**Kick-off: continuous rotation servo for small robots**

We are starting a standard-size hobby servo that turns endlessly, for an online robotics brand. Its customers drive wheels and sprockets with it. The brand plans 200,000 a year and gets most of its returns for two faults: wheels that creep when told to stand still, and leads torn loose. A customer must be able to cure creep without opening the case, and the lead must stand a 15 N tug.

**Performance at 6 V**
- 54 rpm unloaded and 0.5 N m at stall, for 5.4 W of input at stall
- 0.17 N m for long runs
- 1 kg carried on the end of the shaft
- Supply from 4.8 to 6 V. Pulses of 1 to 2 ms set speed and direction; the shaft rests at 1.5 ms and when pulses are lost.

**What it must fit**
- A plate opening of 42 × 21.5 mm with a slot for the lead at the shaft end, and 31 mm free below the mounting plane. Above the plane only the mounting tabs may pass the opening's outline, and the shaft may end 18 mm up at most.
- Four open holes on 50.3 × 10.0 mm for standard 4.6 mm grommets. The shaft is 10.0 mm from the pattern's centre, toward the lead end.
- Horns with the 25-tooth, 5.8 mm spline and a 2.6 mm screw. At least 3.5 mm of spline must stand clear.
- Three-way servo plug, 2.54 mm pitch.

Mass is 50 g at most, since robots carry two to six of them. They run on dusty floors and in damp garages.

Factory cost should be 5 US dollars or less, for a shop price near 14. The maker is an injection moulder with an electronics line. Its moulds may have one side core each. Assembly is by hand with bench presses; there is no labour for shimming gears or sorting parts.

# The design

## What the bay and the shaft ask

The opening sets the width. With 1.3 mm walls and draft, a round motor of about 17 mm fits. A low-cost brushed motor, 17.1 × 18 mm, gives 11,000 rpm unloaded at 6 V, and 3.6 mN m at stall with 0.9 A.

- Ratio: 11,000 / 54 = 204.
- Stall: 3.6 mN m × 204.5 × 0.68 efficiency = 0.50 N m. Nothing is left over.
- Side load: 1 kg is 10 N at the shaft end.

## Fitting 204:1 into 21.5 mm

| Choice | Option | Result |
|---|---|---|
| Motor | Upright, gears above it | Chosen: all axes parallel |
| | Lying along the case | Needs a right-angle mesh set by shims, and there is no labour for that |
| | Under the shaft, planetary | Three stages of 5.9:1 with three planets each make nine planets, plus rings and carriers: too dear |
| Stages | Three | After a last stage of 33:9, two stages of 7.5:1 remain. 67 teeth at module 0.3 are 20.1 mm across; 1.3 mm walls in the 21.5 mm opening leave 18.9 |
| | Four | Chosen |
| Axes | All in a row | Centres of 32.7 mm, plus 8.55 mm for the output wheel and 8.55 for the motor, make 49.8 mm; the opening has 42 |
| | Folded onto two pins | Chosen: the first and third gears share the middle pin |

The stages are 9:38, 10:41, 9:29 and 9:33, or 204.5:1. Modules grow from 0.3 to 0.5 as the torque does.

| Axis | Speed, rpm | Stall torque, N m | Force at its wheel's teeth |
|---|---|---|---|
| Motor | 11,000 | 0.0036 | – |
| First gear | 2,605 | 0.014 | 2.5 N |
| Second gear | 635 | 0.051 | 8.3 N |
| Third gear | 197 | 0.15 | 26 N |
| Output | 54 | 0.50 | 0.50 / 8.25 mm = 61 N |

## Plastic teeth, one brass pinion

The four larger gears hold about 1.8 cm³. In steel they would weigh 14 g instead of 2.5 and take the servo from 41 to 53 g, over the limit. Cut metal gears would also strain the 5 dollars. So these four are moulded.

Tooth roots reach up to an estimated 85 MPa at stall in the three slow gears, which are therefore glass-filled nylon. The first gear reaches about 48 MPa and is unfilled acetal, which spares the brass pinion from glass fibres and swells little in damp. These stresses still have to be tested.

The motor pinion has only 0.34 mm between bore and root. Nylon that thin would creep loose on the shaft, so it is brass.

## Holding the centres

If the last mesh opens by 0.1 mm, its contact ratio falls from 1.3 to about 1.1. A worn plain bush could do that, so the output runs in two 6 × 10 × 2.5 mm ball bearings, one inside the gear's underside and one in the lid's boss. Their centres are 8.5 mm apart. The 10 N load puts 10 × 14.55 / 8.5 = 17 N on the upper one and 7 N on the lower; the stalled mesh adds up to 8 and 56 N. Each is pressed by its outer ring and slides by its inner ring, so no press force passes through the balls.

The middle pin spans 11 mm between its seat and the lid. With 90 N at mid-span, bending is 90 × 11 / 4 / 0.331 mm³ = 750 MPa. Soft steel would bend; both 1.5 mm pins are hardened. The case grips them and the lid steadies their tops.

The three compound gears float 0.2 mm on smooth hubs. Wheels that pass over each other are set at least 0.4 mm apart, so nothing needs a shim.

## A case that opens at both ends

A deck between motor and gears carries the pins, the lower bearing's post and the motor's pilot, so one tool sets the first mesh. The motor and board go in from below and the gears from above, hence three shells with seams at 28.0 and 7.2 mm. Stepped lips cover both seams.

Upright, the stack is floor 1.1 mm, 2.0 mm for chips, board 1.0 mm, then the motor from 4.4 to 22.4 mm. The tabs' underside lies at 28.0 mm. The upper bearing stands partly in the boss above the roof, which keeps the shaft end down at 44.1 mm.

Two posts on the deck take the middle lid screws and also locate the lid before the bearing reaches its journal and the pins enter their seats.

## Standing still, and keeping the lead

The board lies flat under the motor and is soldered straight to its tabs, so no motor wires are needed. A 3.3 V regulator feeds the pulse circuit; four MOSFETs drive the motor and are off at 1.5 ms or without pulses. The board also switches them off when a stall lasts, see the weak spots.

A trimmer on the board sets the rest point. The customer reaches it through a 2.6 mm hole in the end wall, where a tapered guide leads a 2 mm screwdriver to the slot.

The three cores leave just below that hole through a soft strain relief. Its flanges are larger than the opening, and closing the case squeezes it by 0.4 mm onto the cores.

## Pieces and how they are made

| Piece | Material | Process | What it asks of the shape |
|---|---|---|---|
| Middle case | PA6-GF30 | Injection moulding | Draft; one side core, for the trimmer hole |
| Lid, bottom cover | PA6-GF30 | Injection moulding | Draft, no side core |
| Output, third and second gears | PA6-GF30 | Injection moulding | Three pin gates, so spaced that weld lines fall inside teeth |
| First gear | Acetal (POM), unfilled | Injection moulding | As above |
| Motor pinion | Brass C360 | Turned, reamed, hobbed | Teeth run right through |
| Strain relief | TPE | Injection moulding | One side core, for the lead's slot |
| Control board | FR4 | Etched, populated | Holes for motor tabs and rear boss |

Motor, bearings, pins, trimmer, screws and the lead with its plug are bought. At 200,000 a year moulds pay for every plastic piece.

## Assembly and service

1. Press both pins into the middle case and the pinion onto the motor.
2. Glue in the motor from below, then add the board with its lead, solder the tabs, seat the strain relief and screw on the cover.
3. Turn the case over. Fit the first gear, second gear, output gear with its bearing, then the third gear, whose wheel overlaps the output wheel. Grease them.
4. Lower the lid with its bearing, drive six screws, and trim to standstill.

Six screws open the gears and four the board. The motor is glued and soldered, so it is not a service part.

## Check against the brief

| Target | Verdict |
|---|---|
| 54 rpm | 53.8 with a free motor, less with the gears' drag: narrowly missed, needs a slightly faster motor; to be tested |
| 0.5 N m at stall | 0.50 with 6 V at the motor, but the lead drops 0.9 A × 0.08 Ω = 0.07 V and the bridge more: 0.49 at most, missed. The motor must have less friction, which gives more torque per ampere and more speed; to be tested |
| 5.4 W | 6 V × 0.9 A = 5.4 W for the motor; the pulse circuit adds about 0.01 W; to be tested |
| 0.17 N m for long runs | A third of stall; motor heat to be tested |
| 1 kg on the shaft | About 3 MPa bending in the spline; bearing wear to be tested |
| 4.8 to 6 V, rest at 1.5 ms and without pulses | To be tested on a built board |
| Opening 42 × 21.5 | Met: 41.3 × 20.7; above the plane only the tabs pass it. Whether the lead's slot takes the 7.0 mm wide strain relief has to be asked of the brand |
| 31 below, 18 above the plane | Met: 28.0 and 16.1 |
| Holes, shaft position, spline, plug | Met: 50.3 × 10.0 with 4.6 mm holes, 10.0 mm, 25 teeth on 5.8 mm, 2.54 mm pitch; 3.9 mm of spline stands clear |
| Creep cured from outside | The trimmer is reached from outside; whether its range cures creep is to be tested |
| 15 N on the lead | Not shown, as only friction holds the cores; to be tested, and if they slip, the relief must be moulded onto them |
| 50 g | Met: 41 g |
| Dust and damp | Both to be tested once shaft and trimmer hole are sealed; by calculation the first mesh keeps 0.02 mm free in damp, see below |
| One side core, no shims | Met |
| 5 dollars | Not costed yet, which must still be done; served by moulded gears, a brushed motor and the direct solder joint |

Weak spots, all still open; before release the first needs its heating test, the second its seals, the third its grip test and the last its closer bore or bushes and its measured mould:

- Nothing limits torque, so a held stall can damage teeth or motor. It would also put 5.4 W of heat into a closed case that can burn a hand, so the board switches the motor off after 3 s above 0.5 A, until the pulses return to 1.5 ms or stop. Long runs take little over 0.3 A, and a full stall takes 0.9 × 4.8 / 6 = 0.72 A even at 4.8 V. A stall at part speed can stay below 0.5 A and go on heating the motor with up to 1.7 W. A heating test must cover both cases and confirm current and time; the sensing adds a little cost.
- The shaft has no seal and the trimmer hole no stopper, so dust and damp can get in. The lid's boss must get a seal ring and the hole a plug; neither is in the model yet.
- The motor pinion's thin wall yields a little as it is pressed on; its grip has to be tested.
- The first mesh has little room. At the teeth's own centres of 7.0 mm there are 0.095 mm between wheel tips and pinion root, and only 0.25 × 0.3 = 0.075 mm between pinion tips and wheel root. With position zones of 0.09 mm the motor's pilot and the pin's seat could together close it by 0.09 mm, the motor's play in the pilot by 0.015, and a damp garage by about 0.06, as plain nylon swells by some 1% there and the wheel's radius is 5.8 mm. Together they would jam the mesh. The first gear is therefore unfilled acetal, which swells by about 0.3%, or 0.02 mm; the motor stands 0.02 mm further out, which makes the smaller gap 0.095 mm; and pilot and seat have zones of 0.04 mm. The mesh then closes by 0.04 + 0.015 + 0.02 = 0.075 mm at most, and 0.02 mm stays free. If the errors open it instead, by 0.02 + 0.04 + 0.015 = 0.075 mm, its contact ratio is about 1.1. Play of the gear on its pin and of the shaft in the motor, 0.025 mm each, can make that 0.125 mm and the ratio just under 1, so the gear's bore or the motor's bushes must be closer. The mould, from which both pilot and seat come, must be measured after the first shots and corrected to these zones.

design.py (build123d, millimetres) builds the pieces and their assembly, and ends with product, the parts list, where each made piece names the folder of its shop programs. Its other words: bodies: what moves as one, the first standing still; joins: how the copies of a body hold; joints: a tree, each at 0 in the pose drawn; holds_by: the pair that keeps a setting, or hand, or load; couples: gears, screws, belts and cables; cables: drawn only; order: each copy with the way it comes from, and how far; show: about six seconds of the product at work; yearly: how many are made in a year; spec: the ratings, loads, sizes and flows of such a product; drives: what moves each axis; tools: tool points with their payload; tolerances: datums, sizes and fits that matter, by piece. Part 1 of 2:

FILE: design.py
"""Standard-size continuous rotation servo: 6 V, 54 rpm, 0.5 N m at stall, 204:1 through four spur stages."""

import math
from collections import namedtuple

from build123d import *


# Case. It is widest at the lid's seam; the shaft is at +y, the sloped end at -y.
LENGTH, WIDTH, CORNER = 41.3, 20.7, 2.9
LOW_SEAM, SEAM, TOP = 7.2, 28.0, 38.2
SEAM_GAP = 0.1
LID_DRAFT, CASE_DRAFT, COVER_DRAFT, CORE_DRAFT = 2.0, 0.7, 1.0, 0.6
EDGE_R, SMALL_R, BLEND_R = 0.3, 0.2, 0.4
WALL, ROOF, FLOOR = 1.3, 1.2, 1.1
SKIRT, LIP_T, LIP_H, LIP_PLAY = 0.55, 0.85, 0.7, 0.1  # stepped lips at both seams
LEAD_IN, INSIDE_R, ROOM_R = 0.3, 0.3, 0.6
PRESS, LOCATE, RUN, PLAY = 0.03, 0.03, 0.05, 0.2  # moulded, on diameter: a tight seat, a sliding seat, a running bore, a gap that must stay open
GATE_D, GATE_STUB, GATE_DIMPLE_D, GATE_DIMPLE_DEPTH = 0.6, 0.12, 1.6, 0.2  # the stub of a gear's pin gate stays below its face

# Lid
SLOPE_Y, SLOPE = -12.6, 32
BOSS_D, BOSS_TOP_D, BOSS_H, BOSS_R, SHAFT_HOLE = 12.9, 11.4, 2.0, 0.5, 6.2
RIB_W, RIB_H, RIB_END_Y, RIB_DRAFT, SWELL_D = 2.5, 1.0, -10.1, 15, 5.3
LABEL_W, LABEL_L, LABEL_R, LABEL_Y, LABEL_DEPTH = 10.2, 5.6, 0.4, -16.3, 0.2
TAB_SPAN, TAB_W, TAB_T, TAB_R = 55.2, 18.4, 2.4, 0.6
MOUNT_X, MOUNT_Y, MOUNT_D, MOUNT_MOUTH = 10.0, 50.3, 4.6, 2.7  # takes standard servo grommets and eyelets
TAB_RIB_W, TAB_RIB_H, TAB_RIB_SPAN, TAB_RIB_DRAFT = 2.2, 0.8, 50.0, 10

# Screws: three pairs from above, the corners again from below
SCREW_X, SCREW_Y = 7.5, 18.0
HEAD_D, HEAD_H, COUNTERBORE_D = 2.3, 0.7, 2.7
TOP_SEAT, SLOPE_SEAT = 37.3, 33.3
LID_SCREW_D, LID_SCREW_PITCH, TOP_SCREW_L, MIDDLE_SCREW_L, SLOPE_SCREW_L = 1.4, 0.45, 16, 8, 12
LID_CLEAR, MIDDLE_CLEAR, LID_PILOT, LID_PILOT_TOP, LID_PILOT_DEPTH = 1.6, 1.5, 1.15, 24.8, 4.3
COVER_SCREW_D, COVER_SCREW_L, COVER_SEAT = 1.7, 10, 2.3
COVER_BORE, COVER_CLEAR, COVER_PILOT, COVER_PILOT_END = 3.4, 1.9, 1.35, 16.4
POST_R = 1.8
DOWEL_D, DOWEL_TOP, DOWEL_CORE_D = 2.7, 32.9, 1.3  # the middle screws go into two posts, which are also the lid's dowels
PILASTER_X, PILASTER_W = 6.25, 5.0  # the lid's closed bosses for these screws, forked over the posts
NOTCH_H, NOTCH_R = 1.3, 2.1

# Gear stages from the motor on: module, teeth, centre distance, the pinion's profile shift, tip diameters, and backlash in modules.
# The wheels on the middle pin pass between the middle screws' bosses.
Stage = namedtuple("Stage", "module pinion wheel centres shift pinion_tip wheel_tip backlash")
STAGE_1 = Stage(0.3, 9, 38, 7.0, 0.55, 3.5, 11.65, 0.2)
STAGE_2 = Stage(0.3, 10, 41, 7.6, 0.55, 3.8, 12.56, 0.2)
STAGE_3 = Stage(0.4, 9, 29, 7.6, 0.45, 4.64, 12.06, 0.16)
STAGE_4 = Stage(0.5, 9, 33, 10.5, 0.3, 5.72, 17.1, 0.14)
PRESSURE_ANGLE, TIP_GAP = 20, 0.25  # the gap in modules


def ratio(stage):
    return stage.wheel / stage.pinion


# Axes, all on the centre line. The lid's rib lies over both pins, and swells over the middle one.
OUTPUT_Y = 10.0
MIDDLE_Y = OUTPUT_Y - STAGE_4.centres
END_Y = MIDDLE_Y - STAGE_2.centres
MESH_OPEN = 0.02  # the motor stands this much outside the first stage's centres, so that damp and the mould's errors can't jam the mesh
MOTOR_Y = MIDDLE_Y - STAGE_1.centres - MESH_OPEN

# Gear room. Teeth that must not meet lie GEAR_GAP apart along the axes, and the gears float by END_FLOAT on smooth hubs.
DECK, DECK_T = 24.2, 1.3
GEAR_GAP, END_FLOAT, TIP_ROOM = 0.5, 0.2, 0.25
GEAR_1_FACE, GEAR_2_FACE, GEAR_3_FACE, OUTPUT_FACE = 1.0, 1.5, 2.8, 4.7
GEAR_1_Z = 24.8
GEAR_2_Z = GEAR_1_Z + GEAR_1_FACE + GEAR_GAP
GEAR_3_Z = OUTPUT_Z = GEAR_2_Z + GEAR_2_FACE + GEAR_GAP
GEAR_TOP = 36.2
GEAR_1_HUB_D, GEAR_2_HUB_D, GEAR_2_HUB_H, GEAR_3_RECESS_D, GEAR_3_RECESS = 2.45, 2.9, 0.2, 4.2, 0.6  # thrust faces
GEAR_1_GATE_R, GEAR_2_GATE_R, GEAR_3_GATE_R, OUTPUT_GATE_R = 2.8, 4.3, 3.2, 6.3
DOME_D, DOME_T, DOME_DRAFT = 6.6, 1.0, 3  # gear 2 is dished over the hood and the motor pinion
PIN_D, MIDDLE_PIN_L, END_PIN_L, PIN_TOP, PIN_BOSS_D, PIN_PRESS = 1.5, 15, 10, 37.9, 3.4, 0.015  # pressed home in the case, and steadied by the lid
HOOD_D, HOOD_SHOULDER, HOOD_TOP, WINDOW_TOP = 6.0, 27.2, 30.2, 26.4  # carries the end pin over the motor pinion
MIDDLE_THRUST_Z, END_THRUST_Z = GEAR_TOP - GEAR_3_RECESS + END_FLOAT, GEAR_TOP + GEAR_2_HUB_H + END_FLOAT

# Output gear. The spline is the 25-tooth standard servo spline.
SPLINE_TEETH, SPLINE_D, SPLINE_ROOT_D, SPLINE_TOP, SPLINE_CHAMFER, HORN_HOLE = 25, 5.8, 5.3, 44.1, 0.12, 2.1
HORN_HOLE_DEPTH = 7.0  # pilot for a 2.6 horn screw
OUTPUT_CORE_D, OUTPUT_CORE_H = 4.2, 6.9
BEARING_BORE, BEARING_D, BEARING_W, INNER_RING_D, OUTER_RING_BORE = 6.0, 10.0, 2.5, 6.9, 9.0  # MR106
SHOULDER_D, RING_RELIEF, SHAFT_FLOAT = 7.2, 0.15, 0.1  # each shoulder bears on one ring only
UPPER_BEARING_Z, COLLAR_Z, COLLAR_D = 36.8, 36.7, 12.2
LID_SHOULDER_Z = UPPER_BEARING_Z + BEARING_W

# Motor and pinion
MOTOR_D, MOTOR_L, MOTOR_FACE, MOTOR_SHAFT_D = 17.1, 18.0, 22.4, 1.5
MOTOR_BOSS_D, MOTOR_BOSS_H, MOTOR_HOLE_X, MOTOR_HOLE_D = 4.4, 1.3, 4.9, 1.6
MOTOR_TAB_X, MOTOR_TAB_W, MOTOR_TAB_T, MOTOR_TAB_L = 5.6, 1.3, 0.3, 2.3
POCKET_PLAY, POCKET_WALL, POCKET_MOUTH, POCKET_RIB_X = 0.15, 1.2, 13.0, 2.6
MOTOR_SEAT_D, PEG_H = 6.6, 0.9
MESH_ZONE = 0.04  # position zone of the motor's pilot and the middle pin's seat, which set the first stage's centres
PINION_Z, PINION_L, PINION_LEAD_IN, PINION_PRESS = 24.0, 2.0, 0.1, 0.02
PINION_ROOT_D, PINION_ROOT_W, PINION_ROOT_R = 2.16, 0.35, 0.12  # hobbed deep, to clear the first gear's tips when it swells and the centres close

# Board, trimmer and lead
BOARD_W, BOARD_L, BOARD_T, BOARD_Y, BOARD_Z, BOARD_CHAMFER = 16.8, 32.0, 1.0, 0.5, 3.1, 1.0
BOARD_CUT_X, BOARD_CUT_Y, BOARD_BOSS_HOLE, BOARD_TAB_HOLE = 3.5, 1.5, 4.8, 1.6
LEDGE_R, KEEPER_X, KEEPER_Y, KEEPER_T = 3.6, 7.0, 13.4, 1.3  # the board lies against two ribs, just over four ledges
TRIMMER_Y, TRIMMER_W, TRIMMER_T, TRIMMER_AXIS, TRIMMER_ROTOR_D, TRIMMER_PROUD = 10.9, 6.4, 2.6, 6.5, 4.4, 0.8
TRIMMER_LEGS, TRIMMER_LEG_D, TRIMMER_LEG_HOLE = [(-2.5, 0.6), (0, -1.9), (2.5, 0.6)], 0.7, 0.9
TRIM_HOLE, TRIM_Z = 2.6, BOARD_Z + BOARD_T + TRIMMER_AXIS
GUIDE_BORE, GUIDE_WALL, GUIDE_Y = 2.3, 1.0, TRIMMER_Y + TRIMMER_T / 2 + TRIMMER_PROUD + 0.5  # leads a 2 mm screwdriver up to the trimmer
BULK_CAP_AT, BULK_CAP_PITCH, BULK_CAP_HOLE = (5.5, 7.6), 2.0, 0.8
CORE_D, LEAD_PAD_Y, LEAD_PAD_PITCH, LEAD_PAD_HOLE = 1.3, 13.6, 2.0, 0.8
RELIEF_Z, RELIEF_NECK, RELIEF_FLANGE, RELIEF_TIP = 5.7, (5.6, 3.0), (7.0, 4.2), (5.6, 3.0)
RELIEF_FLANGE_T, RELIEF_NOSE_L, RELIEF_GROOVE, RELIEF_GROOVE_W, RELIEF_NECK_R, RELIEF_R = 1.1, 3.6, 0.3, 0.5, 0.5, 1.2
RELIEF_GRIP, RELIEF_SQUEEZE = 0.15, 0.4  # its slot is tight on the cores, and the case squeezes its neck onto them
PLUG_L, PLUG_W, PLUG_T, PLUG_PITCH = 14.0, 7.9, 2.6, 2.54  # JR plug: mates with 0.64 square pins at 2.54
CONTACT_W, CONTACT_FROM, CONTACT_TO = 1.5, 1.5, 13.0
PLUG_AT = (-11.6, 11.0, 19.1)

LOW_INSET = (SEAM - SEAM_GAP - LOW_SEAM) * math.tan(math.radians(CASE_DRAFT))
RELIEF_Y = LENGTH / 2 - LOW_INSET
CORNER_SCREWS = [(x, y) for y in (SCREW_Y, -SCREW_Y) for x in (-SCREW_X, SCREW_X)]
MIDDLE_SCREWS = [(-SCREW_X, 0), (SCREW_X, 0)]
TOP_SCREWS, SLOPE_SCREWS = CORNER_SCREWS[:2], CORNER_SCREWS[2:]
UP, DOWN = (Align.CENTER, Align.CENTER, Align.MIN), (Align.CENTER, Align.CENTER, Align.MAX)


def level(z):
    return Plane.XY.offset(z)


def drafted(plan, height, angle):
    """A prism on a level plan, whose sides lean in by angle; it hangs down if height is negative."""
    way = (0, 0, math.copysign(1, height))
    with BuildPart() as prisms:
        for face in plan.faces():
            with BuildPart():
                prism = extrude(face, abs(height), dir=way)
                draft([f for f in prism.faces() if f.bounding_box().size.Z > 0.01], Plane(face.center(), z_dir=way), angle)
    return prisms.part


def outline(z, inset=0.0):
    """The case's plan at height z, drawn in by inset."""
    with BuildSketch(level(z)) as plan:
        RectangleRounded(WIDTH - 2 * inset, LENGTH - 2 * inset, CORNER - inset)
    return plan.sketch


def corner_fields(z, radius):
    """Four fields that run from an arc about each corner screw out past the walls."""
    side = 10
    with BuildSketch(level(z)) as fields:
        with GridLocations(2 * (SCREW_X - radius) + side, 2 * (SCREW_Y - radius) + side, 2, 2):
            RectangleRounded(side, side, radius)
    return fields.sketch


def room(z, inset, post_r=POST_R):
    """The plan of the room inside the walls, between the corner posts."""
    with BuildSketch(level(z)) as plan:
        Rectangle(WIDTH - 2 * inset, LENGTH - 2 * inset)
        add(corner_fields(0, post_r), mode=Mode.SUBTRACT)
        fillet([v for v in plan.vertices() if abs(v.X) > SCREW_X + 0.1 or abs(v.Y) > SCREW_Y + 0.1], ROOM_R)
    return plan.sketch


def pilasters(z, inner_x, width):
    """The plan of two blocks about the middle screws, from inner_x into the side walls."""
    outer_x = WIDTH / 2 - SKIRT - 2 * LIP_PLAY - 0.2
    with BuildSketch(level(z)) as plan:
        with GridLocations(inner_x + outer_x, 0, 2, 1):
            RectangleRounded(outer_x - inner_x, width, INSIDE_R)
    return plan.sketch


def forks(z, width):
    """The plan of the lid's two slots for the dowel posts; they are open toward the gears."""
    with BuildSketch(level(z)) as plan:
        with GridLocations(2 * SCREW_X - DOWEL_D, 0, 2, 1):
            SlotCenterToCenter(DOWEL_D, width)
    return plan.sketch


def flare(height):
    """How much a radius grows over that height, at the draft of the cores."""
    return height * math.tan(math.radians(CORE_DRAFT))


def over_slope(depth):
    """Side view of all that lies above the lid's sloped face, lowered by depth."""
    run, fall, drop = 12, math.tan(math.radians(SLOPE)), depth / math.cos(math.radians(SLOPE))
    with BuildSketch(Plane.YZ) as wedge:
        Polygon((SLOPE_Y - run, TOP - run * fall - drop), (SLOPE_Y + run, TOP + run * fall - drop), (SLOPE_Y - run, TOP + run * fall), align=None)
    return wedge.sketch


def turned(points, y=0.0):
    """A half section of (radius, z) points, to revolve about the upright axis at y."""
    with BuildSketch(Plane.XZ.offset(-y)) as half:
        Polygon(*points, align=None)
    return half.sketch


def upright(y):
    return Axis((0, y, 0), (0, 0, 1))


def teeth(z, stage, pinion):
    """The involute outline of a stage's pinion or wheel at height z, with a tooth on +x. Each root is one arc, tangent to both flanks."""
    module, alpha, both = stage.module, math.radians(PRESSURE_ANGLE), stage.pinion + stage.wheel
    working = math.acos(module * both / 2 * math.cos(alpha) / stage.centres)
    gears = [(stage.pinion, stage.pinion_tip / 2), (stage.wheel, stage.wheel_tip / 2)]
    (count, tip), (mate_count, mate_tip) = gears if pinion else gears[::-1]
    base, mate_base = (module * n / 2 * math.cos(alpha) for n in (count, mate_count))

    def involute(angle):
        return math.tan(angle) - angle

    shifted, spread = 2 * stage.shift * math.tan(alpha), both * (involute(working) - involute(alpha))
    thickness = math.pi / 2 + (shifted - stage.backlash if pinion else spread - shifted)
    half_tooth = thickness / count + involute(alpha)

    def flank(roll, tooth, side):
        angle = 2 * math.pi * tooth / count + side * (half_tooth - involute(math.atan(roll)))
        return Vector(base * math.hypot(1, roll), 0).rotate(Axis.Z, math.degrees(angle))

    def root(roll):
        normal = math.pi / count - half_tooth + roll
        return base * (roll + (1 - math.sin(normal)) / math.cos(normal))

    # The flank runs down past the lowest contact, until the root clears the mate's tip
    start = max(stage.centres * math.sin(working) - math.sqrt(mate_tip ** 2 - mate_base ** 2), 0) / base
    while start > 0 and root(start) > stage.centres - mate_tip - TIP_GAP * module:
        start = max(start - 0.002, 0)
    end = math.sqrt((tip / base) ** 2 - 1)
    rolls = [math.sqrt(start ** 2 + (end ** 2 - start ** 2) * (k / 5) ** 1.5) for k in range(6)]
    with BuildSketch(level(z)) as plan:
        with BuildLine():
            for tooth in range(count):
                for side in (-1, 1):
                    Spline([flank(roll, tooth, side) for roll in rolls])
                RadiusArc(flank(end, tooth, -1), flank(end, tooth, 1), -tip)
                ThreePointArc(flank(start, tooth, 1), Vector(root(start), 0).rotate(Axis.Z, 360 * (tooth + 0.5) / count), flank(start, tooth + 1, -1))
        make_face()
    return plan.sketch


def gate_places(stage, radius, z):
    """Three gates in a ring on a stage's wheel, so spaced that the fronts of the melt meet inside teeth and not in their roots."""
    odd = stage.wheel % 2
    step = 2 * round((stage.wheel / 3 - odd) / 2) + odd
    return [Vector(radius, 0, z).rotate(Axis.Z, 360 * (odd / 2 + k * step) / stage.wheel) for k in (-1, 0, 1)]


def gate_dimples(places, way):
    """The recesses round the stubs of these gates, which go up (1) or down (-1) into the gear."""
    with BuildPart() as dimples:
        with Locations([Plane(at, z_dir=(0, 0, way)).offset(GATE_DIMPLE_DEPTH) for at in places]):
            Cone(GATE_DIMPLE_D / 2, GATE_DIMPLE_D / 2 - GATE_STUB, GATE_DIMPLE_DEPTH, align=DOWN)
            Cone(GATE_D / 2, GATE_D / 2 + GATE_STUB / 4, GATE_STUB, align=DOWN, mode=Mode.SUBTRACT)
    return dimples.part


GEAR_1_GATES, GEAR_2_GATES = gate_places(STAGE_1, GEAR_1_GATE_R, 0), gate_places(STAGE_2, GEAR_2_GATE_R, 0)
GEAR_3_GATES, OUTPUT_GATES = gate_places(STAGE_3, GEAR_3_GATE_R, GEAR_TOP - GEAR_3_Z), gate_places(STAGE_4, OUTPUT_GATE_R, 0)


def socket(y, diameter, mouth, floor):
    """Half section of a seat or bore on the axis at y, with a lead-in at its mouth."""
    r, lead = diameter / 2, math.copysign(LEAD_IN, floor - mouth)
    return turned([(0, mouth), (r + LEAD_IN * 0.7, mouth), (r, mouth + lead), (r, floor), (0, floor)], y)


def circles(builder, z, largest):
    """The full circles of a piece at height z, up to that radius."""
    return builder.edges().filter_by(GeomType.CIRCLE).filter_by(lambda e: e.is_closed and abs(e.arc_center.Z - z) < 0.01 and e.radius < largest + 0.01)


def make_lid():
    boss_top, seat_top, lip_top, tab_rib_top = TOP + BOSS_H, LID_SHOULDER_Z, SEAM + LIP_H, SEAM + TAB_T + TAB_RIB_H
    with BuildPart() as lid:
        add(drafted(outline(SEAM), TOP - SEAM, LID_DRAFT))
        extrude(over_slope(0), WIDTH, both=True, mode=Mode.SUBTRACT)
        fillet([e for e in lid.edges() if e.bounding_box().min.Z > SEAM + 1], EDGE_R)

        # Mounting tabs, each with two open holes, rounded edges, a blend into the end wall and a rib
        with BuildSketch(level(SEAM), mode=Mode.PRIVATE) as tabs:
            RectangleRounded(TAB_W, TAB_SPAN, TAB_R)
            with GridLocations(MOUNT_X, MOUNT_Y, 2, 2):
                Circle(MOUNT_D / 2, mode=Mode.SUBTRACT)
            with GridLocations(MOUNT_X, TAB_SPAN, 2, 2):
                Rectangle(MOUNT_MOUTH, TAB_SPAN - MOUNT_Y, mode=Mode.SUBTRACT)
            fillet([v for v in tabs.vertices() if abs(abs(abs(v.X) - MOUNT_X / 2) - MOUNT_MOUTH / 2) < 0.01], EDGE_R)
        with BuildPart() as plate:
            add(drafted(tabs.sketch, TAB_T, COVER_DRAFT))
            fillet(plate.faces().sort_by(Axis.Z)[-1].edges(), SMALL_R)
        fillet([e for e in lid.edges() if abs(e.center().Z - SEAM - TAB_T) < 0.001 and abs(e.center().Y) < LENGTH / 2 and abs(e.center().X) < TAB_W / 2 - 0.5], BLEND_R)
        with BuildSketch(level(SEAM + TAB_T)):
            SlotOverall(TAB_RIB_SPAN, TAB_RIB_W, rotation=90)
        extrude(amount=TAB_RIB_H, taper=TAB_RIB_DRAFT)
        fillet([e for e in lid.edges() if abs(e.center().Z - tab_rib_top) < 0.01 and e.bounding_box().size.Y > 0.5], SMALL_R)

        # Boss over the upper bearing, blended at its foot, and the rib over the gear pins
        with BuildPart() as boss:
            with Locations((0, OUTPUT_Y, TOP)):
                Cone(BOSS_D / 2, BOSS_TOP_D / 2, BOSS_H, align=UP)
            fillet(boss.faces().sort_by(Axis.Z)[-1].edges(), BOSS_R)
        fillet(circles(lid, TOP, BOSS_D / 2), EDGE_R)
        with BuildPart() as rib:
            with BuildSketch(level(TOP), mode=Mode.PRIVATE) as rib_plan:
                SlotCenterPoint((0, (OUTPUT_Y + RIB_END_Y) / 2), (0, RIB_END_Y), RIB_W)
                with Locations((0, MIDDLE_Y)):
                    Circle(SWELL_D / 2)
                fillet([v for v in rib_plan.vertices() if abs(v.Y - MIDDLE_Y) < SWELL_D / 2 and abs(v.X) < RIB_W], SMALL_R)
            add(drafted(rib_plan.sketch, RIB_H, RIB_DRAFT))
            fillet(rib.faces().sort_by(Axis.Z)[-1].edges(), SMALL_R)

        # Recess for the name label
        with BuildPart(mode=Mode.SUBTRACT):
            with BuildSketch(level(TOP)):
                with Locations((0, LABEL_Y)):
                    RectangleRounded(LABEL_W, LABEL_L, LABEL_R)
            extrude(amount=SEAM - TOP)
            extrude(over_slope(LABEL_DEPTH), WIDTH, both=True, mode=Mode.INTERSECT)

        # Gear room with its posts, pin bosses and bearing collar
        with BuildPart(mode=Mode.SUBTRACT) as hollow:
            add(drafted(room(lip_top, WALL), TOP - ROOF - lip_top, LID_DRAFT))
            extrude(over_slope(ROOF), WIDTH, both=True, mode=Mode.SUBTRACT)
            fillet([e for e in hollow.edges() if e.bounding_box().min.Z > lip_top + 1], INSIDE_R / 2)
            add(drafted(pilasters(TOP - ROOF, PILASTER_X, PILASTER_W), lip_top - TOP + ROOF, CORE_DRAFT), mode=Mode.SUBTRACT)
            with Locations((0, MIDDLE_Y, MIDDLE_THRUST_Z), (0, END_Y, END_THRUST_Z)):
                Cylinder(PIN_BOSS_D / 2, 2 * ROOF, align=UP, mode=Mode.SUBTRACT)
            with Locations((0, OUTPUT_Y, COLLAR_Z)):
                Cylinder(COLLAR_D / 2, ROOF, align=UP, mode=Mode.SUBTRACT)
        add(drafted(outline(SEAM, SKIRT), LIP_H, LID_DRAFT), mode=Mode.SUBTRACT)

        # Forks that find the dowel posts before the bearing and the pins enter
        fork_w = DOWEL_D + LOCATE + 2 * flare(DOWEL_TOP - lip_top)
        add(drafted(forks(lip_top, fork_w), DOWEL_TOP - lip_top, CORE_DRAFT), mode=Mode.SUBTRACT)
        add(drafted(forks(lip_top, fork_w + 2 * LEAD_IN), 2 * LEAD_IN, 30), mode=Mode.SUBTRACT)

        # Tight seat for the upper bearing, relieved over its inner ring, and sliding seats for the pins
        revolve(socket(OUTPUT_Y, BEARING_D - PRESS, COLLAR_Z, seat_top), upright(OUTPUT_Y), mode=Mode.SUBTRACT)
        with Locations((0, OUTPUT_Y, seat_top)):
            Cylinder(OUTER_RING_BORE / 2, RING_RELIEF, align=UP, mode=Mode.SUBTRACT)
            Cylinder(SHAFT_HOLE / 2, boss_top - seat_top, align=UP, mode=Mode.SUBTRACT)
        for y, thrust in ((MIDDLE_Y, MIDDLE_THRUST_Z), (END_Y, END_THRUST_Z)):
            revolve(socket(y, PIN_D + LOCATE, thrust, PIN_TOP + END_FLOAT), upright(y), mode=Mode.SUBTRACT)

        # Counterbored screw holes
        for places, seat in ((TOP_SCREWS, TOP_SEAT), (SLOPE_SCREWS, SLOPE_SEAT)):
            with Locations([(x, y, seat) for x, y in places]):
                Cylinder(COUNTERBORE_D / 2, TOP - seat, align=UP, mode=Mode.SUBTRACT)
                Cone(LID_CLEAR / 2 + 0.1, LID_CLEAR / 2, seat - SEAM, align=DOWN, mode=Mode.SUBTRACT)
        with Locations([(x, y, TOP_SEAT) for x, y in MIDDLE_SCREWS]):
            Cylinder(COUNTERBORE_D / 2, TOP - TOP_SEAT, align=UP, mode=Mode.SUBTRACT)
            Cylinder(MIDDLE_CLEAR / 2, TOP_SEAT - DOWEL_TOP, align=DOWN, mode=Mode.SUBTRACT)
    return lid.part


def pinion_window():
    """Half section of the pilot for the motor's boss, which goes on under the hood as the pinion's room."""
    r, room_r = (MOTOR_BOSS_D + LOCATE) / 2, STAGE_1.pinion_tip / 2 + TIP_ROOM
    return turned([(0, MOTOR_FACE), (r + 0.2, MOTOR_FACE), (r, MOTOR_FACE + LEAD_IN), (r, PINION_Z - PLAY), (room_r + 0.05, PINION_Z),
                   (room_r, WINDOW_TOP), (0, WINDOW_TOP)], MOTOR_Y)


def trim_way(outer_y):
    """The screwdriver's way from outer_y to the trimmer; it narrows from the end wall to the end of its guide."""
    with BuildPart() as way:
        with BuildSketch(level(TRIM_Z)):
            Polygon((0, GUIDE_Y - PLAY), (GUIDE_BORE / 2, GUIDE_Y - PLAY), (TRIM_HOLE / 2, LENGTH / 2), (TRIM_HOLE / 2, outer_y), (0, outer_y), align=None)
        revolve(axis=Axis((0, 0, TRIM_Z), (0, 1, 0)))
    return way.part


def trim_guide():
    """A hollow fin that hangs from the deck and the end wall, round the screwdriver's way; and the room that is cored out of it from above."""
    ceiling, r, wall_y = DECK - DECK_T, TRIM_HOLE / 2 + GUIDE_WALL, LENGTH / 2 - LOW_INSET - WALL
    with BuildPart() as fin:
        with BuildSketch(Plane.XZ.offset(-wall_y - PLAY)):
            with Locations((0, TRIM_Z)):
                Circle(r)
            Polygon((-r, TRIM_Z), (r, TRIM_Z), (r + flare(ceiling - TRIM_Z), ceiling), (-r - flare(ceiling - TRIM_Z), ceiling), align=None)
        extrude(amount=wall_y + PLAY - GUIDE_Y + 1)
        split(bisect_by=Plane((0, GUIDE_Y, TRIM_Z), z_dir=(0, 1, flare(1))))
    with BuildSketch(level(DECK)) as plan:
        with Locations((0, (GUIDE_Y + GUIDE_WALL + wall_y - ROOM_R) / 2)):
            RectangleRounded(TRIM_HOLE + PLAY, wall_y - ROOM_R - GUIDE_Y - GUIDE_WALL, ROOM_R)
    return fin.part, drafted(plan.sketch, TRIM_Z + r - DECK, CORE_DRAFT)


def make_middle_case():
    shoulder, lip_top, mouth, ceiling = SEAM - SEAM_GAP, SEAM + LIP_H, LOW_SEAM - LIP_H, DECK - DECK_T
    pocket_r, board_top = (MOTOR_D + POCKET_PLAY) / 2, BOARD_Z + BOARD_T
    mouth_r = pocket_r + flare(ceiling - POCKET_MOUTH)
    with BuildPart() as case:
        add(drafted(outline(shoulder), LOW_SEAM - shoulder, CASE_DRAFT))

        # Lips, the tray over the deck, and the two dowel posts
        add(drafted(outline(shoulder, SKIRT + LIP_PLAY), lip_top - shoulder, LID_DRAFT))
        add(drafted(outline(LOW_SEAM, LOW_INSET + SKIRT + LIP_PLAY), -LIP_H, LID_DRAFT))
        ends = case.faces().sort_by(Axis.Z)
        chamfer(ends[0].edges() + ends[-1].edges(), LEAD_IN / 2)
        with BuildPart(mode=Mode.SUBTRACT) as tray:
            add(drafted(room(lip_top, SKIRT + LIP_PLAY + LIP_T), DECK - lip_top, COVER_DRAFT))
            fillet(tray.faces().sort_by(Axis.Z)[0].edges(), INSIDE_R)
        add(drafted(pilasters(DECK, SCREW_X, DOWEL_D - PLAY), lip_top - DECK, CORE_DRAFT))
        with BuildPart() as posts:
            with Locations([(x, y, DECK) for x, y in MIDDLE_SCREWS]):
                Cone(DOWEL_D / 2 + flare(DOWEL_TOP - DECK), DOWEL_D / 2, DOWEL_TOP - DECK, align=UP)
            chamfer(circles(posts, DOWEL_TOP, DOWEL_D / 2), SMALL_R)

        # Room for motor and board, with the motor's pocket and its seat
        with BuildPart(mode=Mode.SUBTRACT) as hollow:
            add(drafted(room(mouth, LOW_INSET + WALL), ceiling - mouth, CORE_DRAFT))
            fillet(hollow.faces().sort_by(Axis.Z)[-1].edges(), INSIDE_R)
            with BuildSketch(level(ceiling), mode=Mode.PRIVATE) as pocket:
                with Locations((0, MOTOR_Y)):
                    RegularPolygon(pocket_r + POCKET_WALL, 8, major_radius=False, rotation=22.5)
                with Locations((0, MOTOR_Y - pocket_r / 2)):
                    Rectangle(WIDTH, WIDTH, align=(Align.CENTER, Align.MAX), mode=Mode.SUBTRACT)
                with Locations((-POCKET_RIB_X, -LENGTH / 2), (POCKET_RIB_X, -LENGTH / 2)):
                    Rectangle(POCKET_WALL, LENGTH / 2 + MOTOR_Y - pocket_r + 1, align=(Align.CENTER, Align.MIN))
            with BuildPart(mode=Mode.SUBTRACT):
                add(drafted(pocket.sketch, POCKET_MOUTH - ceiling, CORE_DRAFT))
                with Locations((0, MOTOR_Y, POCKET_MOUTH)):
                    Cone(mouth_r + LEAD_IN, pocket_r, 3 * LEAD_IN, align=UP, mode=Mode.SUBTRACT)
            with Locations((0, MOTOR_Y, POCKET_MOUTH)):
                Cone(mouth_r, pocket_r, ceiling - POCKET_MOUTH, align=UP)
            with BuildSketch(level(ceiling)):
                with Locations((0, MOTOR_Y)):
                    Circle(MOTOR_SEAT_D / 2)
                    SlotCenterToCenter(2 * MOTOR_HOLE_X, MOTOR_HOLE_D + 0.2)
                with Locations((0, MIDDLE_Y)):
                    Circle(PIN_BOSS_D / 2 + PLAY)
            extrude(amount=MOTOR_FACE - ceiling, mode=Mode.SUBTRACT)
        with Locations([(x, MOTOR_Y, MOTOR_FACE) for x in (-MOTOR_HOLE_X, MOTOR_HOLE_X)]):
            Cone((MOTOR_HOLE_D - PLAY - LEAD_IN) / 2, (MOTOR_HOLE_D - PLAY) / 2, PEG_H, align=DOWN)  # pegs that clock the motor

        # The board's keepers: ribs on the side walls, which step back and taper where they reach into the cover
        wall_x = WIDTH / 2 - LOW_INSET - WALL
        with BuildPart():
            with BuildSketch(level(ceiling), mode=Mode.PRIVATE) as keeper:
                with Locations((KEEPER_X, KEEPER_Y)):
                    Rectangle(wall_x + WALL / 3 - KEEPER_X, KEEPER_T, align=(Align.MIN, Align.CENTER))
            add(drafted(keeper.sketch, board_top - ceiling, CORE_DRAFT))
            with BuildSketch(Plane.XZ):
                Polygon((wall_x - 2 * LEAD_IN, board_top), (WIDTH / 2, board_top), (WIDTH / 2, mouth), (wall_x - LEAD_IN, mouth), align=None)
            extrude(amount=-LENGTH / 2, mode=Mode.SUBTRACT)
            mirror(about=Plane.YZ)

        # On the deck: the post on which the lower bearing slides, and the middle pin's boss
        shoulder_r, post_r, post_top = SHOULDER_D / 2, (BEARING_BORE - LOCATE) / 2, OUTPUT_Z + BEARING_W - RING_RELIEF
        revolve(turned([(0, DECK), (shoulder_r + 0.1, DECK), (shoulder_r, OUTPUT_Z), (post_r, OUTPUT_Z), (post_r, post_top - LEAD_IN),
                        (post_r - LEAD_IN, post_top), (0, post_top)], OUTPUT_Y), upright(OUTPUT_Y))
        revolve(turned([(0, ceiling), (shoulder_r - 1.1, ceiling), (post_r - WALL, post_top - ROOF), (0, post_top - ROOF)], OUTPUT_Y),
                upright(OUTPUT_Y), mode=Mode.SUBTRACT)
        with Locations((0, MIDDLE_Y, DECK)):
            Cylinder(PIN_BOSS_D / 2, GEAR_1_Z - DECK, align=UP)

        # The hood with the end pin's boss, cut back to let the first gear down its pin; tight seats for both pins
        way_r = STAGE_1.wheel_tip / 2 + TIP_ROOM
        with BuildPart():
            revolve(turned([(0, DECK), (HOOD_D / 2, DECK), (HOOD_D / 2 - 0.1, HOOD_SHOULDER), (PIN_BOSS_D / 2 + 0.2, HOOD_SHOULDER + 0.6),
                            (PIN_BOSS_D / 2, HOOD_TOP), (0, HOOD_TOP)], END_Y), upright(END_Y))
            with Locations((0, MIDDLE_Y, DECK)):
                Cone(way_r, way_r + flare(HOOD_TOP - DECK), HOOD_TOP - DECK, align=UP, mode=Mode.SUBTRACT)
        revolve(pinion_window(), upright(MOTOR_Y), mode=Mode.SUBTRACT)
        revolve(socket(MIDDLE_Y, PIN_D - PIN_PRESS, GEAR_1_Z, PIN_TOP - MIDDLE_PIN_L), upright(MIDDLE_Y), mode=Mode.SUBTRACT)
        revolve(socket(END_Y, PIN_D - PIN_PRESS, HOOD_TOP, PIN_TOP - END_PIN_L), upright(END_Y), mode=Mode.SUBTRACT)

        # Pilots for the thread-forming screws; the dowel posts are cored from below
        with Locations([(x, y, LID_PILOT_TOP) for x, y in CORNER_SCREWS]):
            Cylinder(LID_CLEAR / 2, lip_top - LID_PILOT_TOP, align=UP, mode=Mode.SUBTRACT)
        with Locations([(x, y, LID_PILOT_TOP) for x, y in CORNER_SCREWS] + [(x, y, DOWEL_TOP) for x, y in MIDDLE_SCREWS]):
            Cylinder(LID_PILOT / 2, LID_PILOT_DEPTH, align=DOWN, mode=Mode.SUBTRACT)
            Cone(LID_PILOT / 2, MIDDLE_CLEAR / 2, LEAD_IN, align=DOWN, mode=Mode.SUBTRACT)
        with Locations([(x, y, ceiling) for x, y in MIDDLE_SCREWS]):
            Cone(DOWEL_CORE_D / 2, LID_PILOT / 2, DOWEL_TOP - LID_PILOT_DEPTH - ROOF - ceiling, align=UP, mode=Mode.SUBTRACT)
        with Locations([(x, y, mouth) for x, y in CORNER_SCREWS]):
            Cone(COVER_PILOT / 2 + 0.02, COVER_PILOT / 2 - 0.08, COVER_PILOT_END - mouth, align=UP, mode=Mode.SUBTRACT)
            Cone(COVER_CLEAR / 2, COVER_PILOT / 2, LEAD_IN, align=UP, mode=Mode.SUBTRACT)

        # The lip stops at the strain relief; above it a guide leads the screwdriver to the trimmer
        with Locations((0, RELIEF_Y - WALL / 2, LOW_SEAM)):
            Box(RELIEF_NECK[0], 2 * WALL, LIP_H, align=DOWN, mode=Mode.SUBTRACT)
        fin, fin_room = trim_guide()
        add(fin)
        add([fin_room, trim_way(LENGTH)], mode=Mode.SUBTRACT)
    return case.part


def lead_notch():
    """The section of the cover's notch for the strain relief, inside the end wall."""
    width, height = RELIEF_NECK
    with BuildSketch(Plane.XZ.offset(-(RELIEF_Y - 2 * WALL))) as notch:
        with Locations((0, RELIEF_Z + height / 2)):
            RectangleRounded(width, 2 * height, RELIEF_NECK_R)
    return notch.sketch


def make_bottom_cover():
    rim, step = LOW_SEAM - SEAM_GAP, LOW_SEAM - LIP_H
    with BuildPart() as cover:
        add(drafted(outline(rim, LOW_INSET), -rim, COVER_DRAFT))
        fillet(cover.faces().sort_by(Axis.Z)[0].edges(), EDGE_R)
        add(drafted(corner_fields(0, NOTCH_R), NOTCH_H, LID_DRAFT), mode=Mode.SUBTRACT)

        # Room with four ledges that back the board, and the step for the middle case's lip
        with BuildPart(mode=Mode.SUBTRACT) as hollow:
            add(drafted(room(step, LOW_INSET + WALL), FLOOR - step, COVER_DRAFT))
            fillet(hollow.faces().sort_by(Axis.Z)[0].edges(), INSIDE_R)
            add(drafted(corner_fields(FLOOR, LEDGE_R), BOARD_Z - PLAY - FLOOR, COVER_DRAFT), mode=Mode.SUBTRACT)
        add(drafted(outline(rim, LOW_INSET + SKIRT), step - rim, LID_DRAFT), mode=Mode.SUBTRACT)
        extrude(lead_notch(), -3 * WALL, mode=Mode.SUBTRACT)

        # Counterbored screw holes in the notches
        with Locations([(x, y, COVER_SEAT) for x, y in CORNER_SCREWS]):
            Cylinder(COVER_BORE / 2, COVER_SEAT, align=DOWN, mode=Mode.SUBTRACT)
            Cylinder(COVER_CLEAR / 2, rim - COVER_SEAT, align=UP, mode=Mode.SUBTRACT)
    return cover.part


def make_output_gear():
    journal, journal_r, top = UPPER_BEARING_Z - SHAFT_FLOAT - OUTPUT_Z, (BEARING_BORE - LOCATE) / 2, SPLINE_TOP - OUTPUT_Z
    spline_from, step, pitch_d = journal + BEARING_W + LEAD_IN, 180 / SPLINE_TEETH, (SPLINE_D + SPLINE_ROOT_D) / 2
    with BuildPart() as gear:
        # Wheel, shoulder, and the journal that slides in the upper bearing
        extrude(teeth(0, STAGE_4, False), OUTPUT_FACE)
        revolve(turned([(0, OUTPUT_FACE), (SHOULDER_D / 2 + 0.1, OUTPUT_FACE), (SHOULDER_D / 2, journal), (journal_r, journal),
                        (journal_r, journal + BEARING_W), (SPLINE_D / 2 + 0.02, spline_from), (0, spline_from)]), Axis.Z)
        fillet(circles(gear, OUTPUT_FACE, SHOULDER_D / 2 + 0.1), INSIDE_R / 2)

        # Spline, whose teeth run out at the end face, and the horn screw's hole
        with BuildPart():
            with BuildSketch(level(spline_from)):
                with BuildLine():
                    for k in range(2 * SPLINE_TEETH):
                        crest = SPLINE_ROOT_D if k % 2 else SPLINE_D
                        ThreePointArc(*[Vector(d / 2, 0).rotate(Axis.Z, step * (k + part)) for d, part in ((pitch_d, -0.5), (crest, 0), (pitch_d, 0.5))])
                make_face()
            extrude(amount=top - spline_from)
            inner, outer = SPLINE_D / 2 - SPLINE_CHAMFER, SPLINE_D / 2 + SPLINE_CHAMFER
            revolve(turned([(inner, top), (outer, top - 2 * LEAD_IN), (outer, top)]), Axis.Z, mode=Mode.SUBTRACT)
        revolve(socket(0, HORN_HOLE, top, top - HORN_HOLE_DEPTH), Axis.Z, mode=Mode.SUBTRACT)

        # Tight seat for the lower bearing, relieved over its inner ring, and the cored hub
        revolve(socket(0, BEARING_D - PRESS, 0, BEARING_W), Axis.Z, mode=Mode.SUBTRACT)
        Cylinder(OUTER_RING_BORE / 2, BEARING_W + RING_RELIEF, align=UP, mode=Mode.SUBTRACT)
        Cone(OUTPUT_CORE_D / 2 + 0.2, OUTPUT_CORE_D / 2, OUTPUT_CORE_H, align=UP, mode=Mode.SUBTRACT)
        add(gate_dimples(OUTPUT_GATES, 1), mode=Mode.SUBTRACT)
    return gear.part


def make_gear_1():
    """Lowest on the middle pin: the motor drives its wheel, and its hub carries the third gear"""
    top = GEAR_3_Z - GEAR_1_Z
    with BuildPart() as gear:
        extrude(teeth(0, STAGE_1, False), GEAR_1_FACE)
        extrude(teeth(GEAR_1_FACE, STAGE_2, True), top - GEAR_GAP - GEAR_1_FACE)
        Cylinder(GEAR_1_HUB_D / 2, top, align=UP)
        revolve(socket(0, PIN_D + RUN, 0, top), Axis.Z, mode=Mode.SUBTRACT)
        add(gate_dimples(GEAR_1_GATES, 1), mode=Mode.SUBTRACT)
    return gear.part


def make_gear_2():
    """On the end pin: dished over the hood, with a tall pinion"""
    ceiling, top = HOOD_TOP - GEAR_2_Z, GEAR_TOP - GEAR_2_Z
    with BuildPart() as gear:
        extrude(teeth(0, STAGE_2, False), GEAR_2_FACE)
        with BuildSketch(level(GEAR_2_FACE)):
            Circle(DOME_D / 2 + DOME_T)
        extrude(amount=ceiling + DOME_T - GEAR_2_FACE, taper=DOME_DRAFT)
        extrude(teeth(ceiling + DOME_T, STAGE_3, True), top - ceiling - DOME_T)
        with Locations((0, 0, top)):
            Cylinder(GEAR_2_HUB_D / 2, GEAR_2_HUB_H, align=UP)
        with BuildSketch():
            Circle(DOME_D / 2)
        extrude(amount=ceiling, taper=DOME_DRAFT, mode=Mode.SUBTRACT)
        fillet(circles(gear, GEAR_2_FACE, DOME_D / 2 + DOME_T) + circles(gear, ceiling, DOME_D / 2), INSIDE_R)
        revolve(socket(0, PIN_D + RUN, ceiling, top + GEAR_2_HUB_H), Axis.Z, mode=Mode.SUBTRACT)
        add(gate_dimples(GEAR_2_GATES, 1), mode=Mode.SUBTRACT)
    return gear.part


def make_gear_3():
    """Uppermost on the middle pin: its pinion points down and drives the output gear, and the lid's boss dips into its wheel"""
    top = GEAR_TOP - GEAR_3_Z
    with BuildPart() as gear:
        extrude(teeth(0, STAGE_4, True), top - GEAR_3_FACE)
        extrude(teeth(top - GEAR_3_FACE, STAGE_3, False), GEAR_3_FACE)
        with BuildSketch(level(top)):
            Circle(GEAR_3_RECESS_D / 2)
        extrude(amount=-GEAR_3_RECESS, taper=10, mode=Mode.SUBTRACT)
        fillet(circles(gear, top - GEAR_3_RECESS, GEAR_3_RECESS_D / 2), SMALL_R)
        revolve(socket(0, PIN_D + RUN, 0, top), Axis.Z, mode=Mode.SUBTRACT)
        add(gate_dimples(GEAR_3_GATES, -1), mode=Mode.SUBTRACT)
    return gear.part


def make_motor_pinion():
    """Brass, pressed on the motor's shaft"""
    r = (MOTOR_SHAFT_D - PINION_PRESS) / 2
    with BuildPart() as pinion:
        extrude(teeth(0, STAGE_1, True), PINION_L)
        with BuildSketch():
            with PolarLocations(PINION_ROOT_D / 2, STAGE_1.pinion, 180 / STAGE_1.pinion):
                RectangleRounded(2 * STAGE_1.module, PINION_ROOT_W, PINION_ROOT_R, align=(Align.MIN, Align.CENTER))
        extrude(amount=PINION_L, mode=Mode.SUBTRACT)
        revolve(turned([(0, 0), (r + PINION_LEAD_IN, 0), (r, PINION_LEAD_IN), (r, PINION_L), (0, PINION_L)]), Axis.Z, mode=Mode.SUBTRACT)
    return pinion.part

def make_strain_relief():
    """Along +y from the outer face of the end wall; its groove sits in the cover's notch."""
    with BuildPart() as relief:
        with BuildSketch(Plane.XZ):
            RectangleRounded(RELIEF_NECK[0], RELIEF_NECK[1] + RELIEF_SQUEEZE, RELIEF_NECK_R)
        extrude(amount=WALL + LIP_PLAY)
        with BuildSketch(Plane.XZ.offset(-RELIEF_FLANGE_T), Plane.XZ.offset(WALL + LIP_PLAY)):
            RectangleRounded(*RELIEF_FLANGE, RELIEF_NECK_R + RELIEF_GROOVE)
        extrude(amount=RELIEF_FLANGE_T)

        # Tapered nose with two grooves that let it bend
        with BuildSketch(Plane.XZ.offset(-RELIEF_FLANGE_T)):
            RectangleRounded(*(size - 2 * SMALL_R for size in RELIEF_FLANGE), RELIEF_R)
        with BuildSketch(Plane.XZ.offset(-RELIEF_FLANGE_T - RELIEF_NOSE_L)):
            RectangleRounded(*RELIEF_TIP, RELIEF_R)
        loft()
        for k in (1, 2):
            with BuildSketch(Plane.XZ.offset(-RELIEF_FLANGE_T - RELIEF_NOSE_L * k / 3)):
                Rectangle(*RELIEF_FLANGE)
                RectangleRounded(*(size + (2 - k) * RELIEF_GROOVE - 0.1 for size in RELIEF_TIP), RELIEF_R, mode=Mode.SUBTRACT)
            extrude(amount=RELIEF_GROOVE_W, mode=Mode.SUBTRACT)
        extrude(lead_slot(), LENGTH / 4, both=True, mode=Mode.SUBTRACT)
    return relief.part


def lead_slot():
    """The section of the way for the three cores, side by side; it squeezes them."""
    with BuildSketch(Plane.XZ) as slot:
        SlotOverall(3 * CORE_D - RELIEF_GRIP, CORE_D - RELIEF_GRIP)
    return slot.sketch


def board_outline():
    """Corners of the board, cut back round the posts at the lead's end."""
    x, low, high = BOARD_W / 2, BOARD_Y - BOARD_L / 2, BOARD_Y + BOARD_L / 2
    side = [(x - BOARD_CHAMFER, low), (x, low + BOARD_CHAMFER), (x, high - BOARD_CUT_Y - 0.5), (x - BOARD_CUT_X, high)]
    return side + [(-u, v) for u, v in reversed(side)]


def make_board():
    """Under the motor, soldered to its tabs; its chips face the cover"""
    with BuildPart() as board:
        with BuildSketch():
            Polygon(*board_outline(), align=None)
            with Locations((0, MOTOR_Y)):
                Circle(BOARD_BOSS_HOLE / 2, mode=Mode.SUBTRACT)
            with Locations((-MOTOR_TAB_X, MOTOR_Y), (MOTOR_TAB_X, MOTOR_Y)):
                Circle(BOARD_TAB_HOLE / 2, mode=Mode.SUBTRACT)
            with Locations([(x, TRIMMER_Y + y) for x, y in TRIMMER_LEGS]):
                Circle(TRIMMER_LEG_HOLE / 2, mode=Mode.SUBTRACT)
            with Locations([(k * LEAD_PAD_PITCH, LEAD_PAD_Y) for k in (-1, 0, 1)]):
                Circle(LEAD_PAD_HOLE / 2, mode=Mode.SUBTRACT)
            with Locations(BULK_CAP_AT), GridLocations(BULK_CAP_PITCH, 0, 2, 1):
                Circle(BULK_CAP_HOLE / 2, mode=Mode.SUBTRACT)
        extrude(amount=BOARD_T)
    return board.part


def make_motor_can():
    """Drawn can with magnets, bushes, plastic brush cap and tabs as one solid, whose front face is z = 0"""
    shell, magnet, cap = 0.6, 2.2, 2.0
    with BuildPart() as can:
        Cylinder(MOTOR_D / 2, MOTOR_L, align=DOWN)
        fillet(can.faces().sort_by(Axis.Z)[-1].edges(), 0.6)
        with Locations((0, 0, MOTOR_BOSS_H)):
            Cylinder(MOTOR_BOSS_D / 2, MOTOR_L + 2 * MOTOR_BOSS_H, align=DOWN)
        revolve(turned([(0, -shell), (MOTOR_D / 2 - shell, -shell), (MOTOR_D / 2 - shell, -2), (MOTOR_D / 2 - shell - magnet, -2), (MOTOR_D / 2 - shell - magnet, -12),
                        (MOTOR_D / 2 - shell, -12), (MOTOR_D / 2 - shell, cap - MOTOR_L), (0, cap - MOTOR_L)]), Axis.Z, mode=Mode.SUBTRACT)
        with Locations((0, 0, -MOTOR_L - 0.5)):
            Cylinder((MOTOR_SHAFT_D + RUN) / 2, 2 * MOTOR_L, align=UP, mode=Mode.SUBTRACT)
        with GridLocations(2 * MOTOR_HOLE_X, 0, 2, 1):
            Cylinder(MOTOR_HOLE_D / 2, 1.5, align=DOWN, mode=Mode.SUBTRACT)
        with Locations((-MOTOR_TAB_X, 0, -MOTOR_L), (MOTOR_TAB_X, 0, -MOTOR_L)):
            Box(MOTOR_TAB_T, MOTOR_TAB_W, MOTOR_TAB_L, align=DOWN)
            Box(1.4, 2.6, MOTOR_FACE - MOTOR_L - BOARD_Z - BOARD_T, align=DOWN)  # collars, on which the board stops
    return can.part


def make_motor_rotor():
    """Shaft, three-pole armature and commutator"""
    with BuildPart() as rotor:
        with Locations((0, 0, -MOTOR_L - 0.4)):
            Cylinder(MOTOR_SHAFT_D / 2, MOTOR_L + 0.4 + PINION_Z + PINION_L - MOTOR_FACE, align=UP)
        chamfer(rotor.faces().sort_by(Axis.Z)[-1].edges(), 0.15)
        with BuildSketch(level(-11)):
            Circle(5.45)
            with PolarLocations(5, 3):
                Rectangle(3, 1.2, mode=Mode.SUBTRACT)
        extrude(amount=8)
        revolve(turned([(0, -0.7), (1.5, -0.7), (1.5, -1.8), (4.2, -1.8), (4.2, -12.4), (1.8, -12.4), (1.8, -15.9), (0, -15.9)]), Axis.Z)
    return rotor.part


def make_inner_ring():
    with BuildPart() as ring:
        Cylinder(INNER_RING_D / 2, BEARING_W, align=UP)
        Cylinder(BEARING_BORE / 2, BEARING_W, align=UP, mode=Mode.SUBTRACT)
    return ring.part


def make_outer_ring():
    """With its balls and cage as one band"""
    with BuildPart() as ring:
        Cylinder(BEARING_D / 2, BEARING_W, align=UP)
        Cylinder(OUTER_RING_BORE / 2, BEARING_W, align=UP, mode=Mode.SUBTRACT)
        with Locations((0, 0, BEARING_W / 2)):
            Cylinder(OUTER_RING_BORE / 2, BEARING_W - 0.8)
            Cylinder((INNER_RING_D + RUN) / 2, BEARING_W, mode=Mode.SUBTRACT)
    return ring.part


def make_pin(length):
    with BuildPart() as pin:
        Cylinder(PIN_D / 2, length, align=UP)
        chamfer(pin.edges().filter_by(GeomType.CIRCLE), 0.15)
    return pin.part


def make_screw(d, length, head_d, head_h):
    """Pan head with a cross recess; the shank points down from z = 0."""
    with BuildPart() as screw:
        revolve(turned([(0, -length), (d / 4, -length), (d / 2, d / 2 - length), (d / 2, 0), (head_d / 2, 0), (head_d / 2, head_h), (0, head_h)]), Axis.Z)
        fillet(screw.faces().sort_by(Axis.Z)[-1].edges(), head_h / 2)
        for turn in (0, 90):
            with BuildSketch(Plane.XZ.rotated((0, 0, turn))):
                Polygon((-head_d / 3, head_h), (-head_d / 10, 0.05), (head_d / 10, 0.05), (head_d / 3, head_h), align=None)
            extrude(amount=head_d / 13, both=True, mode=Mode.SUBTRACT)
    return screw.part


def make_trimmer_body():
    """6 mm side-adjust carbon trimmer; it stands on z = 0 and faces +y"""
    with BuildPart() as body:
        with BuildSketch(Plane.XZ):
            with Locations((0, TRIMMER_AXIS)):
                Circle(TRIMMER_W / 2)
            Rectangle(TRIMMER_W, TRIMMER_AXIS, align=(Align.CENTER, Align.MIN))
        extrude(amount=TRIMMER_T / 2, both=True)
        with Locations((0, -TRIMMER_T / 2, 0)):
            Box(1.6, TRIMMER_T, TRIMMER_AXIS / 2, align=UP)
        with Locations(TRIMMER_LEGS):
            Cylinder(TRIMMER_LEG_D / 2, BOARD_T + 0.8, align=DOWN)
        with BuildSketch(Plane.XZ.offset(-TRIMMER_T / 2)):
            with Locations((0, TRIMMER_AXIS)):
                Circle((TRIMMER_ROTOR_D + RUN) / 2)
        extrude(amount=TRIMMER_T - TRIMMER_PROUD, mode=Mode.SUBTRACT)
    return body.part


def make_trimmer_rotor():
    """With a slot for a flat screwdriver"""
    with BuildPart() as rotor:
        with BuildSketch(Plane.XZ.offset(TRIMMER_T / 2 - TRIMMER_PROUD)):
            Circle(TRIMMER_ROTOR_D / 2)
        extrude(amount=-TRIMMER_T)
        with Locations((0, TRIMMER_T / 2 + TRIMMER_PROUD, 0)):
            Box(3.0, 2.0, 0.7, mode=Mode.SUBTRACT)
    return rotor.part


def make_plug_housing():
    """The lead enters at y = 0; latch windows face +z, and two bevels key it."""
    with BuildPart() as plug:
        with Locations((0, PLUG_L / 2, 0)):
            Box(PLUG_W, PLUG_L, PLUG_T)
        chamfer(plug.edges().filter_by(Axis.Y).group_by(Axis.Z)[0], 0.5)
        for k in (-1, 0, 1):
            x = k * PLUG_PITCH
            with Locations((x, CONTACT_TO / 2, 0)):
                Box(CONTACT_W + 0.04, CONTACT_TO, CONTACT_W + 0.04, mode=Mode.SUBTRACT)
            with BuildSketch(Plane.XZ.offset(-PLUG_L)):
                with Locations((x, 0)):
                    Rectangle(1.3, 1.3)
            extrude(amount=PLUG_L - CONTACT_TO, taper=15, mode=Mode.SUBTRACT)
            with BuildSketch(level(CONTACT_W / 2)):
                with Locations((x, 8.0)):
                    Rectangle(1.9, 5.2)
                with Locations((x, 6.9)):
                    Rectangle(1.2, 3.4, mode=Mode.SUBTRACT)
            extrude(amount=PLUG_T, mode=Mode.SUBTRACT)
    return plug.part


def make_plug_contact():
    """Crimp barrel, latch step and square socket."""
    with BuildPart() as contact:
        with Locations((0, (CONTACT_FROM + CONTACT_TO) / 2, 0)):
            Box(CONTACT_W, CONTACT_TO - CONTACT_FROM, CONTACT_W)
        with Locations((0, 6.0, CONTACT_W / 2)):
            Box(CONTACT_W, 4.0, 1.0, mode=Mode.SUBTRACT)
        with Locations((0, 9.4, CONTACT_W / 2)):
            Box(1.1, 1.4, 0.8)
        with Locations((0, CONTACT_TO, 0)):
            Box(0.7, 9.0, 0.7, mode=Mode.SUBTRACT)
    return contact.part


# The lead, wound twice round the case for packing: corners (x, y, z) of the red core's way, from the nose to the plug
LEAD_BEND = 5.2
LEAD_WAY = [(0, RELIEF_Y + RELIEF_FLANGE_T + RELIEF_NOSE_L, RELIEF_Z), (0, 30.6, RELIEF_Z), (-11.2, 30.6, 6.2), (-11.6, 0, 8.4),
            (-11.1, -21.3, 9.6), (-4, -22.3, 9.1), (4, -22.3, 8.8), (11.1, -21.3, 9.1), (11.5, -11, 9.4), (11.7, -2, 10.4), (11.7, 8, 11.4), (11.1, 21.5, 12.4),
            (0, 22.2, 12.6), (-11.2, 21.6, 12.8), (-11.7, 0, 13.0), (-11.1, -21.3, 13.6), (-4, -22.4, 13.2), (4, -22.4, 13.4), (11.1, -21.4, 14.0),
            (11.5, -11, 15.4), (11.8, -2, 17.6), (11.8, 8, 18.3), (11.2, 21.6, 18.6), (0, 22.2, 19.0), (PLUG_AT[0], 21.7, PLUG_AT[2]), PLUG_AT]


def core_way(k):
    """Points and directions of one core from its pad to its contact: k is -1 for white, 0 for red, 1 for black."""
    with BuildLine() as way:
        FilletPolyline(LEAD_WAY, radius=LEAD_BEND)
    path = way.wire()
    length, twist_l, fan_l = path.length, 22, 7

    def ease(t):
        t = min(max(t, 0), 1)
        return t * t * (3 - 2 * t)

    def place(s):
        point, along = path.position_at(s / length), path.tangent_at(s / length)
        right = along.cross(Vector(0, 0, 1)).normalized()
        twist = math.pi / 2 * ease(s / twist_l)
        pitch = CORE_D + (PLUG_PITCH - CORE_D) * ease(1 - (length - s) / fan_l)
        return point + (right * math.cos(twist) - right.cross(along) * math.sin(twist)) * pitch * k

    count = round(length / 2.5)
    outside = [["case", tuple(place(s)), tuple((place(min(s + 0.05, length)) - place(max(s - 0.05, 0))).normalized())] for s in (length * i / count for i in range(count + 1))]
    inside = [["case", (k * LEAD_PAD_PITCH, LEAD_PAD_Y, BOARD_Z + BOARD_T), (-k * 0.15, 0.8, 0.6)],
              ["case", (k * CORE_D, RELIEF_Y - WALL - RELIEF_FLANGE_T, RELIEF_Z), (0, 1, 0)]]
    crimp = [["case", (PLUG_AT[0], PLUG_AT[1] - CONTACT_FROM, PLUG_AT[2] - k * PLUG_PITCH), (0, -1, 0)]]
    return inside + outside + crimp


def meshing(angle, count, mate_count, toward):
    """The angle of a gear whose mate stands at angle and looks at it along toward."""
    return toward + 180 + (180 - (angle - toward) * count) / mate_count


GEAR_3_TURN = meshing(0, STAGE_4.wheel, STAGE_4.pinion, -90)
GEAR_2_TURN = meshing(GEAR_3_TURN, STAGE_3.wheel, STAGE_3.pinion, -90)
GEAR_1_TURN = meshing(GEAR_2_TURN, STAGE_2.wheel, STAGE_2.pinion, 90)
PINION_TURN = meshing(GEAR_1_TURN, STAGE_1.wheel, STAGE_1.pinion, -90)
